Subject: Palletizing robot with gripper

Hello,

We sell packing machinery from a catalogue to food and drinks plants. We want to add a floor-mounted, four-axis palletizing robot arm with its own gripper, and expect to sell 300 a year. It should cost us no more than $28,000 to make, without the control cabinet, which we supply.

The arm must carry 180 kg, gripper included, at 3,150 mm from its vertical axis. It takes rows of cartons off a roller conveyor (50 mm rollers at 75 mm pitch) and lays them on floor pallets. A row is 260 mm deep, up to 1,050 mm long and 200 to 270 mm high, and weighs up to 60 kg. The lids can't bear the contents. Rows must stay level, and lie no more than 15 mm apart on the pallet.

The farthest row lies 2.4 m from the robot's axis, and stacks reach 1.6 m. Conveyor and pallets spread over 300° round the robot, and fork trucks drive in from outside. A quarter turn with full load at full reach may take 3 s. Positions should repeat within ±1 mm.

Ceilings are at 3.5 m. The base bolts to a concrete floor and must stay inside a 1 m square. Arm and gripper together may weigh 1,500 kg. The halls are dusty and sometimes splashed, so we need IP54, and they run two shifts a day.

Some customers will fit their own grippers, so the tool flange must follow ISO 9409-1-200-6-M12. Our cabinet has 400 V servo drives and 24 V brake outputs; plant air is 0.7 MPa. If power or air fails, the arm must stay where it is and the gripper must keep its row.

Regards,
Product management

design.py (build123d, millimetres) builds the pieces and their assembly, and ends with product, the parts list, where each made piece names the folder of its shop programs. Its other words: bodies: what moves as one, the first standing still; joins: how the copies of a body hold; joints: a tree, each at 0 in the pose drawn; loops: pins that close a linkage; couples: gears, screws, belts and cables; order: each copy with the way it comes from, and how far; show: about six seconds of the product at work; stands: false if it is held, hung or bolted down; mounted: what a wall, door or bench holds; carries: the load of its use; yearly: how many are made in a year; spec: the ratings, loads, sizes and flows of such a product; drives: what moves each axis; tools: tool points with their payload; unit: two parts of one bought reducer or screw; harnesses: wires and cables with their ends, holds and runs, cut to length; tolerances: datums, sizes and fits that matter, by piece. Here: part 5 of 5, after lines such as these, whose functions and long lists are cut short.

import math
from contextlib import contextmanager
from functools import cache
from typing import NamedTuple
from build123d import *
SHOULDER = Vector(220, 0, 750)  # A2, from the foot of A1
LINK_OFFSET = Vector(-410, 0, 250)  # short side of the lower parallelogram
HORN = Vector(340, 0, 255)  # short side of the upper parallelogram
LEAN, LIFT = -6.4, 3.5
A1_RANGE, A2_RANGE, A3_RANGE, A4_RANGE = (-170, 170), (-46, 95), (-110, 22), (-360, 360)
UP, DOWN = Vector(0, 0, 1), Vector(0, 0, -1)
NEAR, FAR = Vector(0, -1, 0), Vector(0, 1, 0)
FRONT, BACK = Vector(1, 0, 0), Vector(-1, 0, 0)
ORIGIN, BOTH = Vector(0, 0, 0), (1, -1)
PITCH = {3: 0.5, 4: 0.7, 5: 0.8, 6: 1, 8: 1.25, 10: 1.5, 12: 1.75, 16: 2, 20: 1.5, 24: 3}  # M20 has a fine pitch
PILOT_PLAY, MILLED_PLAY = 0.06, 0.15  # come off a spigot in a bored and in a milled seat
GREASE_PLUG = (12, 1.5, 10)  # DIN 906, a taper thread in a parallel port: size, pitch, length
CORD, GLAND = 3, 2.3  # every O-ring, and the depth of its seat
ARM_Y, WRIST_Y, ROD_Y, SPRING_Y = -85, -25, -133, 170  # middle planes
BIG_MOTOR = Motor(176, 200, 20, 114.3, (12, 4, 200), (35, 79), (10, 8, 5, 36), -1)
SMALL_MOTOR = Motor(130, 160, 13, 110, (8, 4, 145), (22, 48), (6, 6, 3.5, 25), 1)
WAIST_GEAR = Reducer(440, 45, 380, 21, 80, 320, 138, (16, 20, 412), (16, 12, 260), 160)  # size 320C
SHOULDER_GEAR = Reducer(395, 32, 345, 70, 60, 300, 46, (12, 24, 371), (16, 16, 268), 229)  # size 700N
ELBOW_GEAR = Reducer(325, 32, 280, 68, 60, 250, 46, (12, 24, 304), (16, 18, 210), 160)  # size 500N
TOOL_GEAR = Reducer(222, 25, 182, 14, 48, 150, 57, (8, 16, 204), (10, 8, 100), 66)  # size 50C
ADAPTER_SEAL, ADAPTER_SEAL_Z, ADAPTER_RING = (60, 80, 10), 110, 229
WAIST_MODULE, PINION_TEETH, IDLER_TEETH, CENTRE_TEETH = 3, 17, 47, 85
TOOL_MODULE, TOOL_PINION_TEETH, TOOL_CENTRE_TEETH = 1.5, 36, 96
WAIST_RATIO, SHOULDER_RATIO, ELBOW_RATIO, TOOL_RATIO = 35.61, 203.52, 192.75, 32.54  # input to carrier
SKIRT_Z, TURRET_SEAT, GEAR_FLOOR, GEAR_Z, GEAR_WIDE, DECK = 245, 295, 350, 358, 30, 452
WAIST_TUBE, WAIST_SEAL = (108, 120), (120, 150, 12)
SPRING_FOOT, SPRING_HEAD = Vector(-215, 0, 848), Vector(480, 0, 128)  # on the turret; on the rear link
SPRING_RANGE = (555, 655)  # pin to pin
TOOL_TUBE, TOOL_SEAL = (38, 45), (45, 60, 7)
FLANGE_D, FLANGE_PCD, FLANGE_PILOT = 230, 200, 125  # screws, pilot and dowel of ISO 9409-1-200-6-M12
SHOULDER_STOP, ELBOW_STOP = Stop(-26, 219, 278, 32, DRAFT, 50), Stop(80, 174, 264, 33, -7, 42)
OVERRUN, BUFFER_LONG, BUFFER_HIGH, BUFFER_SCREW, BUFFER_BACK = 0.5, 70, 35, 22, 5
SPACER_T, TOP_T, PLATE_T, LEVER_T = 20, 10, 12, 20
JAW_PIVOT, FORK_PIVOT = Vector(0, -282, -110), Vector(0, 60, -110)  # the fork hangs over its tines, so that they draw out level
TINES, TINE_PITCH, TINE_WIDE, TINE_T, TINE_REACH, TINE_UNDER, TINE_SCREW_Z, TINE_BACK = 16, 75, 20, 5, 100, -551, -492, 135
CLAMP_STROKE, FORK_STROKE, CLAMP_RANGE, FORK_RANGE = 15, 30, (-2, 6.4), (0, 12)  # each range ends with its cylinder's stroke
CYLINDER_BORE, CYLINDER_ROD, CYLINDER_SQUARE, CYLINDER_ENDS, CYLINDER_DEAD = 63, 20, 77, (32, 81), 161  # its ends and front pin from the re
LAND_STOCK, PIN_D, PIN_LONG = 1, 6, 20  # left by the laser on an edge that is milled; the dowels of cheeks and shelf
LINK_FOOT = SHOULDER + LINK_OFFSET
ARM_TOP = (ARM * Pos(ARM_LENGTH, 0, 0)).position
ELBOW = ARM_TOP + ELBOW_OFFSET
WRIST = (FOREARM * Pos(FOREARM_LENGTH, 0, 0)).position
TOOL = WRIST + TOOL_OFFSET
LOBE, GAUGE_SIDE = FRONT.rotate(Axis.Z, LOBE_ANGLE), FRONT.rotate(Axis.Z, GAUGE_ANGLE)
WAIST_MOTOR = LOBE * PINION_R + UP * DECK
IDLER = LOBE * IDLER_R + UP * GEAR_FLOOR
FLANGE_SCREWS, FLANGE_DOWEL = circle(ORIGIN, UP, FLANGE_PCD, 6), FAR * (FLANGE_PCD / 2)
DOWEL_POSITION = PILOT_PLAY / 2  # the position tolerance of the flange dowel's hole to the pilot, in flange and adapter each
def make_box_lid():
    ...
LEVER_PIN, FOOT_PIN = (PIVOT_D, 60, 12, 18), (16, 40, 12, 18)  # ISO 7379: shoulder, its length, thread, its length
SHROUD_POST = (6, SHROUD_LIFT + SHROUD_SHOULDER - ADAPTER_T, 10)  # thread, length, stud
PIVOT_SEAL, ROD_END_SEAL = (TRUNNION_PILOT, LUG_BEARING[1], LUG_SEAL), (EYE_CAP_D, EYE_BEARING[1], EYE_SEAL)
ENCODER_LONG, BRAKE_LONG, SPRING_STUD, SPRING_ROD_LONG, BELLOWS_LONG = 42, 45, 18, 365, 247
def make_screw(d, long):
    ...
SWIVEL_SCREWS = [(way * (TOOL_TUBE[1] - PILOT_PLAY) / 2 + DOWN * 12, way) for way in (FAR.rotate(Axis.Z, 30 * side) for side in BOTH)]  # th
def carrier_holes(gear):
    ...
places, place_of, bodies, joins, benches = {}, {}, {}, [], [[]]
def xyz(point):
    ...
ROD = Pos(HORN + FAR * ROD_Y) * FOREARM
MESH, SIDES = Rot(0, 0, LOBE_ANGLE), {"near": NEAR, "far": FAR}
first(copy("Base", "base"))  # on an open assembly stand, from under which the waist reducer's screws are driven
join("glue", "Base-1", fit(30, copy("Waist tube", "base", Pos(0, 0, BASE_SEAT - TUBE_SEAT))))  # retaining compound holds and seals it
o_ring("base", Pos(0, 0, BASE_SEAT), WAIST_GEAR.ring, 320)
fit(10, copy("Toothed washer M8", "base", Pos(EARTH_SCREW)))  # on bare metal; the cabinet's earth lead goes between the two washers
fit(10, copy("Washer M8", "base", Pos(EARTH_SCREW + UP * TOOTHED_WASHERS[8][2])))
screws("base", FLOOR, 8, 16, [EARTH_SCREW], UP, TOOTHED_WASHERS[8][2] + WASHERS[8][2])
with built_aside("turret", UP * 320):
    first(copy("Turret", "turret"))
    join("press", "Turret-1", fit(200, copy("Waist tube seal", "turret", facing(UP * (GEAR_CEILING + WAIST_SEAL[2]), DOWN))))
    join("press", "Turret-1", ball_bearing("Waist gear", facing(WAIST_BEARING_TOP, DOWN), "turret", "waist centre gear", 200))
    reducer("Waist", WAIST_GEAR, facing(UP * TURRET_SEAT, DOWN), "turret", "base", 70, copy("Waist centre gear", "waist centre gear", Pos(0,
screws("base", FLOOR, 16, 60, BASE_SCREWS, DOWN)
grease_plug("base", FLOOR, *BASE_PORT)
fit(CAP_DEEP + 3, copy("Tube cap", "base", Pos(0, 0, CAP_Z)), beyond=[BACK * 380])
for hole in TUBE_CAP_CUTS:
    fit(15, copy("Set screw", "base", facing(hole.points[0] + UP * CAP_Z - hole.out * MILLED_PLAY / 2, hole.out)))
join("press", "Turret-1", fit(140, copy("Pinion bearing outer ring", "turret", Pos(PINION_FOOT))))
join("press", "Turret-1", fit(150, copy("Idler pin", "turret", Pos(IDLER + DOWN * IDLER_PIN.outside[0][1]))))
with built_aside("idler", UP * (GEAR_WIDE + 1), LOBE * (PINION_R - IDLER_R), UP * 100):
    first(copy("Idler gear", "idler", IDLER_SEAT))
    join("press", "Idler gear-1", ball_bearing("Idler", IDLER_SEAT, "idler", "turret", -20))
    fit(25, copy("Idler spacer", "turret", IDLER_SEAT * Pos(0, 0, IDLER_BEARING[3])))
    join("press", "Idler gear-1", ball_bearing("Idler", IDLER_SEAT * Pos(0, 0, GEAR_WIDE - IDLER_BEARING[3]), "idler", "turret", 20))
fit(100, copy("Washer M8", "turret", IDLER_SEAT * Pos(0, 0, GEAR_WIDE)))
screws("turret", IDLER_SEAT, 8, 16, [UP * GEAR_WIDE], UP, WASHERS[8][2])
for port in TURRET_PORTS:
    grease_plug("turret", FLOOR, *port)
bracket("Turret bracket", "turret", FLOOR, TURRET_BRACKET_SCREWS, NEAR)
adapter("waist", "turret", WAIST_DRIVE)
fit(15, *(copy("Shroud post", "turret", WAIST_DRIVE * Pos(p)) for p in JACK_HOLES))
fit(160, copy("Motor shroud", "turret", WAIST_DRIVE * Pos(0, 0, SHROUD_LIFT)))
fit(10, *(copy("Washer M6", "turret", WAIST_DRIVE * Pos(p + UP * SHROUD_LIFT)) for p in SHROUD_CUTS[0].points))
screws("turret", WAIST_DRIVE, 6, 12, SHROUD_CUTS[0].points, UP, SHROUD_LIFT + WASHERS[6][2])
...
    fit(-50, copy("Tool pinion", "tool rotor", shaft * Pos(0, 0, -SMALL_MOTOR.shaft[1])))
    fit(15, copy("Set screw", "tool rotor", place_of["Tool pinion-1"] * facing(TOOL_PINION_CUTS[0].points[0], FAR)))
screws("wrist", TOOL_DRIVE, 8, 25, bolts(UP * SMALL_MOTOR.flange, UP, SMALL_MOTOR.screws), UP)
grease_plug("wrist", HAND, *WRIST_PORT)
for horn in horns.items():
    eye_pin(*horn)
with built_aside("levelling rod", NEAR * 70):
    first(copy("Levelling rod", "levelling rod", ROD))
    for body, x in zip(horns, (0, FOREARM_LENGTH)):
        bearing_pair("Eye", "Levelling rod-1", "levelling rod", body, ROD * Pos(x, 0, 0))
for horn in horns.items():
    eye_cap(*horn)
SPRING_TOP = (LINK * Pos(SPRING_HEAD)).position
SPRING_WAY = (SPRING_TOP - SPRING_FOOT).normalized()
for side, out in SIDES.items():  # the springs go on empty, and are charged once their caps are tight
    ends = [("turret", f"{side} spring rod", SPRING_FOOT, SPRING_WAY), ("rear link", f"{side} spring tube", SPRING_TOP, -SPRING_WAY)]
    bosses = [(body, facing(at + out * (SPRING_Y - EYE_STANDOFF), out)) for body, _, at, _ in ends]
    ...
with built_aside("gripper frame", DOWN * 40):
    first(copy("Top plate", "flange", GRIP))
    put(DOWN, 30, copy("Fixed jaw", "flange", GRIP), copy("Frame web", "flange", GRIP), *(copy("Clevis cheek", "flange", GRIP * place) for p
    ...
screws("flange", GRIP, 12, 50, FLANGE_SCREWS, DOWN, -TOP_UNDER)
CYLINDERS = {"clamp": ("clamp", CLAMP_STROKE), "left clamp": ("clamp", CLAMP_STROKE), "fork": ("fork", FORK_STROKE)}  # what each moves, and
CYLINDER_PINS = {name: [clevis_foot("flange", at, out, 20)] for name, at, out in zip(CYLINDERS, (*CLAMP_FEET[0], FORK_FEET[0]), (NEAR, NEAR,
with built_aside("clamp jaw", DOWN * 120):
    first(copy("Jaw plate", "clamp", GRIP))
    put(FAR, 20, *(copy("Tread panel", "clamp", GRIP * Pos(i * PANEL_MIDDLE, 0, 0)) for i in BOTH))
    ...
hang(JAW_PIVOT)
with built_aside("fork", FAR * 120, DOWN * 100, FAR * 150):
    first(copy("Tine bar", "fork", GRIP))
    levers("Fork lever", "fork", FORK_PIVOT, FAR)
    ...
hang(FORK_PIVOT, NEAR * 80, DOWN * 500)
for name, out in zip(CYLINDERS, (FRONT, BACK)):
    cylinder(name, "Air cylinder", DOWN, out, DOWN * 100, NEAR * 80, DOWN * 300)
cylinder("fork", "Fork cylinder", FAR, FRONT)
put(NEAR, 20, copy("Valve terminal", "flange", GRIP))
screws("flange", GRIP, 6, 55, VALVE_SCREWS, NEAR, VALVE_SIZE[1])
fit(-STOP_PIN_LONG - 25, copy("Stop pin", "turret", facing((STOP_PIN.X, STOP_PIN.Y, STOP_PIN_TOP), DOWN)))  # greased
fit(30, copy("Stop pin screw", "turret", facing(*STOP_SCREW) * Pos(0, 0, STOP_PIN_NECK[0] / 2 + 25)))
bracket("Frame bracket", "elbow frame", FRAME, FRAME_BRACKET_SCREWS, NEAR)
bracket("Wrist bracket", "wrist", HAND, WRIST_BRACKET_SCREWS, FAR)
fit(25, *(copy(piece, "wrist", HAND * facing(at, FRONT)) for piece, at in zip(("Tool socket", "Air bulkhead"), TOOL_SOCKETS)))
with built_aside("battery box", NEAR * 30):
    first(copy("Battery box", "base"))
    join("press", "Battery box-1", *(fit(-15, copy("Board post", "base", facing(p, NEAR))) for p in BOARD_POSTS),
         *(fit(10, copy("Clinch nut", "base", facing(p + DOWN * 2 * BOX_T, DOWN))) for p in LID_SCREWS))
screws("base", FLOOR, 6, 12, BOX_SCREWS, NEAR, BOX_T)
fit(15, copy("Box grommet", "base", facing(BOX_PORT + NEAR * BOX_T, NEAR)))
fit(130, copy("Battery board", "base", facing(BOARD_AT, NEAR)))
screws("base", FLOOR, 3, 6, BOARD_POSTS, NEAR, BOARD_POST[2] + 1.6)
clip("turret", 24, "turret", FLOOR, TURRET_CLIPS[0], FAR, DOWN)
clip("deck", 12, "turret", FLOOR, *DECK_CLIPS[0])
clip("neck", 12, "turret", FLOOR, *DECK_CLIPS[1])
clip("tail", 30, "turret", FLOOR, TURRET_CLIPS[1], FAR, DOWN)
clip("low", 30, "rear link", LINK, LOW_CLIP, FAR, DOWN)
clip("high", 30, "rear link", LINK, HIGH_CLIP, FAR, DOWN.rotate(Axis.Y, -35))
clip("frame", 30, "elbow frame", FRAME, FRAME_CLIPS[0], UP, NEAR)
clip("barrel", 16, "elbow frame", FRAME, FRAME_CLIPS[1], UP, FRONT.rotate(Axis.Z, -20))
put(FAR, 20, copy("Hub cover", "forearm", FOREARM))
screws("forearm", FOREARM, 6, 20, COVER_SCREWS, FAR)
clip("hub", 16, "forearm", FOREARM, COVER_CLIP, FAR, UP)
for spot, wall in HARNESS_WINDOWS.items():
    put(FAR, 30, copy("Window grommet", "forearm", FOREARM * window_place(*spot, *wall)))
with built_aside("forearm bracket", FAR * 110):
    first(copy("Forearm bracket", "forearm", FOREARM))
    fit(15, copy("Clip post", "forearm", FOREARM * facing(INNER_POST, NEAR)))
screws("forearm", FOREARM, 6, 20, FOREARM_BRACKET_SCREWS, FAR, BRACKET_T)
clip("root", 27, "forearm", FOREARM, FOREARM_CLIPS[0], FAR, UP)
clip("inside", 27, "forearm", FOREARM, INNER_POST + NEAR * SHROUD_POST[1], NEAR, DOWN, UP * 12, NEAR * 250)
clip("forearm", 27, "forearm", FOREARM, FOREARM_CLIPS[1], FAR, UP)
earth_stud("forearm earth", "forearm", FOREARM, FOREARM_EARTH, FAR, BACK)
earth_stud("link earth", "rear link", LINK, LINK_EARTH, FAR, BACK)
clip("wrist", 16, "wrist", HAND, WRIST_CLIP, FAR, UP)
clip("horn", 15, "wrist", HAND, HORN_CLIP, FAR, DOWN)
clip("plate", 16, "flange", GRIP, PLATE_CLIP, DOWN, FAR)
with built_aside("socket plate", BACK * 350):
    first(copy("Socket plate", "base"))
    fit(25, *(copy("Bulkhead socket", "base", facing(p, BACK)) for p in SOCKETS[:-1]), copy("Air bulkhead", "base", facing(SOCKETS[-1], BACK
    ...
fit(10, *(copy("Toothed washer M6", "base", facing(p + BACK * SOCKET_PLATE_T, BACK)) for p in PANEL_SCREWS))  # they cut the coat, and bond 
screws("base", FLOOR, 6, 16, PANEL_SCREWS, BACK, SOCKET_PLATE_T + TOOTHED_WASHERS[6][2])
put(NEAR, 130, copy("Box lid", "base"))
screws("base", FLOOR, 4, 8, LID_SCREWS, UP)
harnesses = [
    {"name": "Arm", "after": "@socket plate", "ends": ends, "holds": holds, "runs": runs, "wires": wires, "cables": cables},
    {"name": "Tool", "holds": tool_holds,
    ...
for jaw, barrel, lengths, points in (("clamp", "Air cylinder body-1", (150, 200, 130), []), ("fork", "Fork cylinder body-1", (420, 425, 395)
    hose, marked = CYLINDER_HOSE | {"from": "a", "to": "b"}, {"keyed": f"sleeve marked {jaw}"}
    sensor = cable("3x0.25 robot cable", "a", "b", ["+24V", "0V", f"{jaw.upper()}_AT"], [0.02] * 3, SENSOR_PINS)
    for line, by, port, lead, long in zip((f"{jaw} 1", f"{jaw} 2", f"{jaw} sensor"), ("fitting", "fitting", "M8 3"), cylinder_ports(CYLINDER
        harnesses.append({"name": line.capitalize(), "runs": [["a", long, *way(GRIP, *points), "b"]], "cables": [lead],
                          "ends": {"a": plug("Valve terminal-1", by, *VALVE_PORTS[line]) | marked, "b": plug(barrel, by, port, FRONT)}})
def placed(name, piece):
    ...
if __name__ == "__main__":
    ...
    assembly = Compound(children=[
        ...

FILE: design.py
        *placed("Box lid", make_box_lid()),  # Box lid
        *placed("Screw M3x6", make_screw(3, 6)),  # Screw M3x6
        *placed("Screw M3x8", make_screw(3, 8)),  # Screw M3x8
        *placed("Screw M4x8", make_screw(4, 8)),  # Screw M4x8
        *placed("Screw M5x30", make_screw(5, 30)),  # Screw M5x30
        *placed("Screw M6x10", make_screw(6, 10)),  # Screw M6x10
        *placed("Screw M6x12", make_screw(6, 12)),  # Screw M6x12
        *placed("Screw M6x16", make_screw(6, 16)),  # Screw M6x16
        *placed("Screw M6x20", make_screw(6, 20)),  # Screw M6x20
        *placed("Screw M6x25", make_screw(6, 25)),  # Screw M6x25
        *placed("Screw M6x30", make_screw(6, 30)),  # Screw M6x30
        *placed("Screw M6x55", make_screw(6, 55)),  # Screw M6x55
        *placed("Screw M8x16", make_screw(8, 16)),  # Screw M8x16
        *placed("Screw M8x20", make_screw(8, 20)),  # Screw M8x20
        *placed("Screw M8x25", make_screw(8, 25)),  # Screw M8x25
        *placed("Screw M8x30", make_screw(8, 30)),  # Screw M8x30

        *placed("Screw M8x35", make_screw(8, 35)),  # Screw M8x35
        *placed("Screw M8x40", make_screw(8, 40)),  # Screw M8x40
        *placed("Screw M10x30", make_screw(10, 30)),  # Screw M10x30
        *placed("Screw M12x40", make_screw(12, 40)),  # Screw M12x40
        *placed("Screw M12x50", make_screw(12, 50)),  # Screw M12x50
        *placed("Screw M12x80", make_screw(12, 80)),  # Screw M12x80
        *placed("Screw M12x110", make_screw(12, 110)),  # Screw M12x110
        *placed("Screw M16x50", make_screw(16, 50)),  # Screw M16x50
        *placed("Screw M16x60", make_screw(16, 60)),  # Screw M16x60
        *placed("Screw M16x70", make_screw(16, 70)),  # Screw M16x70
    ])


# ================================================================ product
CREAM, BLACK, BRIGHT = "#e8e8d4 paint", "black paint", "aluminium"
# Every A356 casting leaves the foundry in temper T6 (ASTM B26: yield 165 MPa, 70 HB at least), and is machined after that.
IRON, CAST_ALLOY, PLATE_ALLOY, MILD, TEMPERED, GEAR_STEEL = "ductile iron", "aluminium A356", "aluminium 6061-T6", "structural steel S355", "alloy steel 42CrMo4", "case-hardening steel 16MnCr5"
TUBE_STEEL, SHEET_STEEL, SHEET_ALLOY, STAINLESS, RUBBER, BRONZE = "steel C45", "steel DC01", "aluminium 5052-H32", "stainless steel 420", "rubber NBR", "phosphor bronze"
MADE = [
    (IRON, CREAM, "Base", "Turret", "Lower arm", "Rear link", "Elbow frame", "Spring eye"),
    (CAST_ALLOY, CREAM, "Forearm", "Levelling rod", "Wrist housing", "Motor adapter"),
    (TEMPERED, CREAM, "Trunnion", "Far trunnion", "Eye cap"),
    (TEMPERED, "blackened steel", "Eye pin", "Idler pin", "Tool flange", "Stop pin"),
    (TUBE_STEEL, "blackened steel", "Waist tube", "Tool tube", "Idler spacer"),
    (GEAR_STEEL, "ground steel", "Waist pinion", "Idler gear", "Tool pinion"),
    (MILD, CREAM, "Socket plate", "Base bracket", "Turret bracket", "Low bracket", "High bracket", "Frame bracket", "Forearm bracket", "Wrist bracket"),
    (PLATE_ALLOY, CREAM, "Hub cover", "Tube cap"),
    (SHEET_STEEL, BLACK, "Battery box", "Box lid"),
    ("FR4", "green plastic", "Battery board"),
    ("ABS", "black plastic", "Motor shroud"),
    (PLATE_ALLOY, BRIGHT, "Gripper adapter", "Top plate", "Frame web", "Frame rib", "Clevis cheek", "Fixed jaw", "Jaw lever", "Jaw plate", "Jaw shelf", "Gusset",
     "Jaw ledge", "Fork lever", "Tine bar", "Crossbar"),
    (SHEET_ALLOY, BRIGHT, "Tread panel", "Foot packer"),
    (STAINLESS, "stainless steel", "Tine"),
    (RUBBER, "black rubber", "Jaw lining"),
    (BRONZE, "bronze", "Lever bush")]


def thread(d, start, end, male=False, fine=0):
    return {"male": male, "d": d, "pitch": fine or PITCH[d], "from": xyz(start), "to": xyz(end)}


def unit(name, material, finish, grams, *threads):
    return {"bought": name, "material": material, "finish": finish, "grams": round(grams, 1), **({"threads": list(threads)} if threads else {})}


def seal_unit(bore, outside, wide, form="A"):
    return unit(f"rotary shaft seal {bore} x {outside} x {wide}, type {form}, fkm", "rubber", "black rubber", 0.0017 * (outside**2 - bore**2) * wide)


REDUCER_SCREWS = [f"Screw {size}" for size in ("M8x40", "M10x30", "M12x50", "M16x50", "M16x60", "M16x70")]
pieces = {name: {"folder": name.lower().replace(" ", "_"), "material": material, "finish": finish} for material, finish, *names in MADE for name in names}
for name in places:
    kind, _, size = name.rpartition(" ")
    if kind in ("Screw", "Washer", "Lock nut"):
        pieces[name] = {"bought": {"Screw": "ISO4762", "Washer": "ISO7089", "Lock nut": "ISO7040"}[kind] + " " + size, "finish": "zinc steel"}
    if name in REDUCER_SCREWS:
        pieces[name] = {"bought": f"ISO4762 {size} 12.9", "finish": "blackened steel"}
    if kind == "O-ring":
        pieces[name] = {"bought": f"ORING {size}x{CORD}"}
    if kind == "P-clip":
        pieces[name] = unit(f"cushioned harness clip for a {size} mm bundle, M6 foot", "zinc steel", "black rubber", 0.7 * int(size))
for size, motor, kg, rating in (("Large", BIG_MOTOR, 27, "7.3 kW at 2,000 rpm, 4,000 rpm at most, 35 Nm, 105 Nm peak"),
                                ("Small", SMALL_MOTOR, 9, "2 kW at 3,000 rpm, 5,000 rpm at most, 6.4 Nm, 19 Nm peak")):
    name = f"AC servo motor 400 V, {rating}, with 24 V brake, shaft seal, thermal protector and multi-turn encoder"
    pieces |= {f"{size} motor housing": unit(name, "aluminium", BLACK, 200 * kg), f"{size} motor stator": unit(name, "steel", "copper", 400 * kg),
               f"{size} motor rotor": unit(name, "steel", "ground steel", 240 * kg, thread(8, DOWN * motor.shaft[1], DOWN * (motor.shaft[1] - 19))),
               f"{size} motor brake": unit(name, "steel", "zinc steel", 110 * kg), f"{size} motor encoder": unit(name, "aluminium", BLACK, 26 * kg),
               f"{size} motor bearing": unit(name, "steel", "ground steel", 12 * kg),
               f"{size} key": unit("motor shaft key {0} x {1} x {3}, round ends".format(*motor.key), "steel C45", "bright steel", 0.0074 * motor.key[0] * motor.key[1] * motor.key[3])}
for axis, gear, size, ratio, input_gear, (case, carrier, bearing, disc, wheel) in (
        ("Waist", WAIST_GEAR, "320C, hollow", WAIST_RATIO, "centre gear", (31000, 27000, 1500, 5300, 8500)),
        ("Shoulder", SHOULDER_GEAR, "700N", SHOULDER_RATIO, "input gear", (28500, 34000, 3400, 10300, 2900)),
        ("Elbow", ELBOW_GEAR, "500N", ELBOW_RATIO, "input gear", (16700, 22500, 2600, 6300, 2000)),
        ("Tool", TOOL_GEAR, "50C, hollow", TOOL_RATIO, "centre gear", (5900, 4200, 240, 580, 2000))):
    name, holes = f"cycloidal reducer {size}, ratio {ratio}, with main bearings, seal and {input_gear}", carrier_holes(gear)
    pieces |= {f"{axis} reducer case": unit(name, "steel", CREAM, case),
               f"{axis} reducer carrier": unit(name, "steel", "ground steel", carrier, *(thread(holes.d, p, p + DOWN * holes.deep) for p in holes.points)),
               f"{axis} main bearing": unit(name, "steel", "ground steel", bearing), f"{axis} cycloid disc": unit(name, "steel", "blackened steel", disc),
               f"{axis} output seal": unit(name, "rubber", "black rubber", gear.carrier / 2), f"{axis} {input_gear}": unit(name, "steel", "ground steel", wheel)}
for kind, name, cup, cone in (("Pivot", "30214, 70 x 125 x 26.25", 412, 838), ("Eye", "32008, 40 x 68 x 19", 89, 181)):
    pieces |= {f"{kind} bearing {ring}": unit(f"tapered roller bearing {name}, class P5", "bearing steel 100Cr6", "ground steel", grams) for ring, grams in (("cup", cup), ("cone", cone))}
for kind, (d, long, size, tip), grams in (("Lever pin", LEVER_PIN, 140), ("Foot pin", FOOT_PIN, 108)):
    pieces[kind] = unit(f"shoulder screw {d} x {long}, M{size}, ISO 7379, 12.9", "alloy steel 12.9", "blackened steel", grams, thread(size, DOWN * 2, DOWN * tip, True))
d, long, stud = SHROUD_POST
pieces["Shroud post"] = pieces["Clip post"] = unit(f"brass mounting post, {long} high, M{d} stud and M{d} socket", "brass", "brass", 50,
                                                   thread(d, ORIGIN, DOWN * stud, True), thread(d, UP * long, UP * (long - 2 * d)))
GAS_SPRING = "nitrogen gas spring 15 kN, stroke 100, with charging valve and bellows"
ROTARY_UNION = "rotary union with slip ring: one 8 mm air passage 1 MPa, 12 rings 2 A, M12 socket, flying lead and hose"
AIR_CYLINDER, FORK_CYLINDER = (f"compact air cylinder {CYLINDER_BORE} x {stroke} with spherical eyes, flow controls and position sensor" for stroke in (CLAMP_STROKE, FORK_STROKE))
pieces |= {
    "Pinion bearing outer ring": unit("cylindrical roller bearing RNU205, 31.5 x 52 x 15", "bearing steel 100Cr6", "ground steel", 100),
    "Pinion bearing inner ring": unit("separable inner ring for roller bearing NU205, 25 x 31.5 x 15", "bearing steel 100Cr6", "ground steel", 34),
    # These ball bearings lie above the level of the grease, and so carry their own.
    **{f"{kind} bearing {ring} ring": unit(f"ball bearing {size}, sealed and greased for life", "bearing steel 100Cr6", "ground steel", share * grams)
       for kind, size, grams in (("Waist gear", "61828-2RZ, 140 x 175 x 18", 1000), ("Tool gear", "61811-2RZ, 55 x 72 x 9", 85), ("Idler", "6004-2RZ, 20 x 42 x 12", 69))
       for ring, share in (("inner", 0.3), ("outer", 0.7))},
    "Waist tube seal": seal_unit(*WAIST_SEAL, "AS with dust lip"), "Tool tube seal": seal_unit(*TOOL_SEAL, "AS with dust lip"), "Input seal": seal_unit(*ADAPTER_SEAL),
    "Pivot seal": seal_unit(*PIVOT_SEAL), "Eye seal": seal_unit(*ROD_END_SEAL),
    "Set screw": {"bought": "ISO4026 M6x10"}, "Swivel screw": {"bought": "ISO4026 M6x8"}, "Stop pin screw": {"bought": "ISO4026 M10x25"},
    "Screw M12x80": {"bought": "ISO4762 M12x80 12.9", "finish": "blackened steel"},
    "Lining screw": {"bought": "ISO7380 M6x12", "finish": "zinc steel"},
    "Flange dowel": {"bought": "ISO2338 12x40"}, "Plate dowel": {"bought": "ISO2338 12x24"}, "Setting dowel": {"bought": f"ISO2338 {PIN_D}x{PIN_LONG}"},
    "Toothed washer M6": unit("toothed lock washer DIN6797 A 6.4", "steel", "zinc steel", 0.3), "Toothed washer M8": unit("toothed lock washer DIN6797 A 8.4", "steel", "zinc steel", 0.6),
    "Board post": {"bought": "STANDOFF M3x12"}, "Clinch nut": {"bought": "CLINCH M4"},
    "Pivot shim": unit("preload shim 70 x 90, DIN 988, from a set in steps of 0.05", "steel", "bright steel", 19),
    "Eye shim": unit("preload shim 40 x 50, DIN 988, from a set in steps of 0.05", "steel", "bright steel", 5.4),
    "Sealing washer": unit("soft copper washer 8 x 14 x 1", "copper", "copper", 0.9),
    "Washer M8": unit("large washer ISO7093 M8", "steel", "zinc steel", 6),
    "Grease plug": unit("taper screw plug DIN906 M12x1.5, steel, hexagon socket 6", "steel", "blackened steel", 7.5,
                        thread(GREASE_PLUG[0], ORIGIN, DOWN * GREASE_PLUG[2], True, GREASE_PLUG[1])),
    **{name: unit(f"crash absorber {BUFFER_LONG} x {stop.pad} x {BUFFER_HIGH}, pre-crushed aluminium honeycomb of 40 MPa on a 5 mm steel back", "aluminium", BRIGHT, 4 * stop.pad)
       for name, stop in (("Stop buffer", SHOULDER_STOP), ("Elbow stop buffer", ELBOW_STOP))},
    "Gas spring tube": unit(GAS_SPRING, "steel", BLACK, 6600, thread(20, ORIGIN, DOWN * SPRING_STUD, True)),
    "Gas spring rod": unit(GAS_SPRING, "steel", "chrome", 4800, thread(20, ORIGIN, DOWN * SPRING_STUD, True)),
    "Gas spring bellows": unit(GAS_SPRING, "rubber", "black rubber", 240),
    "Swivel rotor": unit(ROTARY_UNION, "stainless steel", "stainless steel", 520, *(thread(6, at + out * 7.5, at) for at, out in SWIVEL_SCREWS)),
    "Swivel housing": unit(ROTARY_UNION, "aluminium", BLACK, 260), "Swivel pin": {"bought": "ISO2338 8x60"},
    "V-ring": unit("V-ring seal VA-45, nbr", "rubber", "black rubber", 5),
    "Air cylinder body": unit(AIR_CYLINDER, "aluminium", "aluminium", 900), "Air cylinder rod": unit(AIR_CYLINDER, "stainless steel", "stainless steel", 520),
    "Fork cylinder body": unit(FORK_CYLINDER, "aluminium", "aluminium", 1000), "Fork cylinder rod": unit(FORK_CYLINDER, "stainless steel", "stainless steel", 560),
    "Clevis foot": unit("steel clevis foot for a 63 mm air cylinder, 16 mm pin, four M8", "steel", "zinc steel", 550),
    "Valve terminal": unit("valve terminal 24 V 4 W, two 3/2 valves (one normally open, one normally closed) with twin outlets, one 5/2 double-solenoid valve, "
                           "shut-off and non-return valves, pressure switch, two sensor inputs", "aluminium", "grey plastic", 750),
    "Bulkhead socket": unit("M23 flanged panel receptacle, 28 square, with coded crimp insert and earthed shell", "brass", "nickel", 65),
    "Tool socket": unit("M12 panel socket, 12 poles, mounting thread M20x1.5", "brass", "nickel", 60, thread(20, ORIGIN, DOWN * 10, True)),
    "Air bulkhead": unit("push-in bulkhead union for 8 mm tube, thread M20x1.5", "brass", "nickel", 70, thread(20, ORIGIN, DOWN * 10, True)),
    "Box grommet": unit("rubber grommet for a 30 mm hole, 30 x 24, 2 mm panel", "rubber", "black rubber", 4.2) | {"flexible": True},  # it is folded into its hole
    "Window grommet": unit("rubber edge grommet, U-section for a 12 mm wall, 330 long", "rubber", "black rubber", 38) | {"flexible": True},  # it is folded into its window
    "Rib grommet": unit("rubber grommet for a 26 mm hole, 26 x 16, 12 mm panel", "rubber", "black rubber", 8)}


def hinge(name, on, moves, at, axis, span=None, posed=0, kind="hinge"):
    return {"name": name, "type": kind, "on": on, "moves": moves, "at": xyz(at), "axis": xyz(axis), **({"range": [round(v - posed, 1) for v in span]} if span else {})}


def loop(a, b, at, axis=FAR):
    return {"between": [a, b], "at": xyz(at), "axis": xyz(axis)}


joints = [
    hinge("waist", "base", "turret", UP * TURRET_SEAT, UP, A1_RANGE),
    hinge("shoulder", "turret", "lower arm", SHOULDER, FAR, A2_RANGE, LEAN),
    hinge("frame pivot", "lower arm", "elbow frame", ARM_TOP + FAR * ARM_Y, FAR),
    hinge("link pivot", "turret", "rear link", LINK_FOOT, FAR),
    hinge("elbow", "elbow frame", "forearm", ELBOW, NEAR, A3_RANGE, LIFT) | {"after": {"shoulder": 57, "tool": 90}},
    hinge("wrist pivot", "forearm", "wrist", WRIST + FAR * WRIST_Y, FAR),
    hinge("rod pivot", "elbow frame", "levelling rod", ROD.position, FAR),
    hinge("tool", "wrist", "flange", TOOL, UP, A4_RANGE),
    hinge("clamp", "flange", "clamp", TOOL + JAW_PIVOT, BACK, CLAMP_RANGE),
    hinge("fork", "flange", "fork", TOOL + FORK_PIVOT, FRONT, FORK_RANGE),
    *(hinge(name, on, name, at, axis) for name, on, at, axis in (
        ("waist centre gear", "turret", UP * GEAR_Z, UP), ("idler", "turret", IDLER, UP), ("waist rotor", "turret", WAIST_MOTOR, UP),
        ("shoulder rotor", "turret", SHOULDER, FAR), ("elbow rotor", "elbow frame", ELBOW, NEAR),
        ("tool centre gear", "wrist", TOOL, UP), ("tool rotor", "wrist", TOOL_DRIVE.position, UP)))]
loops = [loop("rear link", "elbow frame", ARM_TOP + LINK_OFFSET), loop("levelling rod", "wrist", WRIST + HORN + FAR * ROD_Y)]
# Each gas spring pushes with 15 kN, which cuts the shoulder's greatest holding torque from 7,250 to 4,150 Nm. They are listed as free slides
for side, out in SIDES.items():
    joints += [hinge(f"{side} spring pivot", "turret", f"{side} spring rod", SPRING_FOOT + out * SPRING_Y, FAR),
               hinge(f"{side} spring", f"{side} spring rod", f"{side} spring tube", SPRING_FOOT + out * SPRING_Y, SPRING_WAY, SPRING_RANGE, (SPRING_TOP - SPRING_FOOT).length, "slide")]
    loops.append(loop(f"{side} spring tube", "rear link", SPRING_TOP + out * SPRING_Y))
for name, (rear, front) in CYLINDER_PINS.items():
    jaw, stroke = CYLINDERS[name]
    joints += [hinge(f"{name} cylinder", "flange", f"{name} cylinder", rear, FRONT),
               hinge(f"{name} piston", f"{name} cylinder", f"{name} piston", rear, (front - rear).normalized(), (CYLINDER_DEAD + stroke, CYLINDER_DEAD + 2 * stroke), (front - rear).length, "slide")]
    loops.append(loop(f"{name} piston", jaw, front, FRONT))


def flange_tolerances(face, pilot_d):
    """One side of the tool flange's joint: the dowel hole is placed from its face and pilot."""
    return {"datums": [xyz(face + GAUGE_SIDE * FLANGE_PCD / 2), xyz(face + FRONT * pilot_d / 2 + UP * 3)],
            "features": [{"at": xyz(FLANGE_DOWEL + UP * 3), "size": "H7", "position": DOWEL_POSITION}]}


product = {
    "name": "Four-axis palletizing robot with gripper",
    "yearly": 300,
    "pieces": pieces,
    "bodies": bodies,
    "joins": joins,
    "joints": joints,
    "loops": loops,
    "couples": [
        {"follows": "waist centre gear", "drive": "waist", "ratio": -WAIST_RATIO, "between": ["Waist centre gear-1", "Waist reducer carrier-1"], "unit": True},
        {"follows": "idler", "drive": "waist centre gear", "ratio": -CENTRE_TEETH / IDLER_TEETH, "between": ["Idler gear-1", "Waist centre gear-1"]},
        {"follows": "waist rotor", "drive": "idler", "ratio": -IDLER_TEETH / PINION_TEETH, "between": ["Waist pinion-1", "Idler gear-1"]},
        {"follows": "shoulder rotor", "drive": "shoulder", "ratio": 1 - SHOULDER_RATIO, "between": ["Shoulder input gear-1", "Shoulder reducer case-1"], "unit": True},
        {"follows": "elbow rotor", "drive": "elbow", "ratio": ELBOW_RATIO, "between": ["Elbow input gear-1", "Elbow reducer carrier-1"], "unit": True},
        {"follows": "tool centre gear", "drive": "tool", "ratio": TOOL_RATIO, "between": ["Tool centre gear-1", "Tool reducer carrier-1"], "unit": True},
        {"follows": "tool rotor", "drive": "tool centre gear", "ratio": -TOOL_CENTRE_TEETH / TOOL_PINION_TEETH, "between": ["Tool pinion-1", "Tool centre gear-1"]}],
    # Torques are the lesser of the reducer's rating and the motor's torque through the gears at 80%; the jaws' are at 0.6 and 0.7 MPa.
    # Rated torque is held up to the motor's rated speed; top speed is for the middle of a move. The controller keeps A1 under 2 rad/s2:
    # with full load that asks 3,000 Nm at 2.4 m and 5,900 Nm at full reach.
    "drives": [
        {"joint": "waist", "by": ["Large motor stator-1", "Large motor rotor-1"], "rated": 3136, "peak": 7840, "speed": 130, "brake": True},
        {"joint": "shoulder", "by": ["Large motor stator-2", "Large motor rotor-2"], "rated": 5670, "peak": 17000, "speed": 115, "brake": True},
        {"joint": "elbow", "by": ["Large motor stator-3", "Large motor rotor-3"], "rated": 4900, "peak": 12250, "speed": 120, "brake": True},
        {"joint": "tool", "by": ["Small motor stator-1", "Small motor rotor-1"], "rated": 440, "peak": 1225, "speed": 280, "brake": True},
        {"joint": "clamp", "by": ["Air cylinder body-1", "Air cylinder rod-1"], "rated": 302, "peak": 353, "speed": 90},  # with its twin
        {"joint": "fork", "by": ["Fork cylinder body-1", "Fork cylinder rod-1"], "rated": 260, "peak": 305, "speed": 90}],
    "tools": [{"on": "Tool flange-1", "at": xyz(TOOL), "payload_kg": 180}],  # the rating includes the gripper, and is counted on top of it here
    "carries": [{"on": [f"Tine-{k + 1}" for k in range(TINES)], "newtons": 590}],  # the gripper's own rating, a 60 kg row of cartons
    "tolerances": {
        "together": [["Jaw shelf", "Jaw plate"], ["Top plate", "Gripper adapter"]],  # reamed at assembly, and kept as pairs
        "Tool flange": flange_tolerances(ORIGIN, FLANGE_PILOT),
        "Gripper adapter": flange_tolerances(UP * SPACER_T, FLANGE_PILOT - PILOT_PLAY)},
    "harnesses": harnesses,
    "order": benches[0],
    "show": [
        {"move": {"shoulder": 38, "elbow": -34, "clamp": CLAMP_RANGE[1], "fork": FORK_RANGE[1]}, "seconds": 1.3},
        {"move": {"clamp": 0, "fork": 0}, "seconds": 0.4},
        {"move": {"shoulder": 8, "elbow": -4}, "seconds": 0.8},
        {"move": {"waist": 95, "tool": -95, "shoulder": 25}, "seconds": 1.9},
        {"move": {"shoulder": 52, "elbow": -32}, "seconds": 0.8},
        {"move": {"clamp": CLAMP_RANGE[1], "fork": FORK_RANGE[1]}, "seconds": 0.4},
        {"move": {"waist": 0, "tool": 0, "shoulder": 0, "elbow": 0, "clamp": 0, "fork": 0}, "seconds": 1.9}],
    "stands": False,
    "mounted": ["Base-1"],  # on eight M20 anchors, which belong to the floor
    "spec": {"grams": 1269000, "mates": [["Tool flange-1", "PCD 200"]]},
}
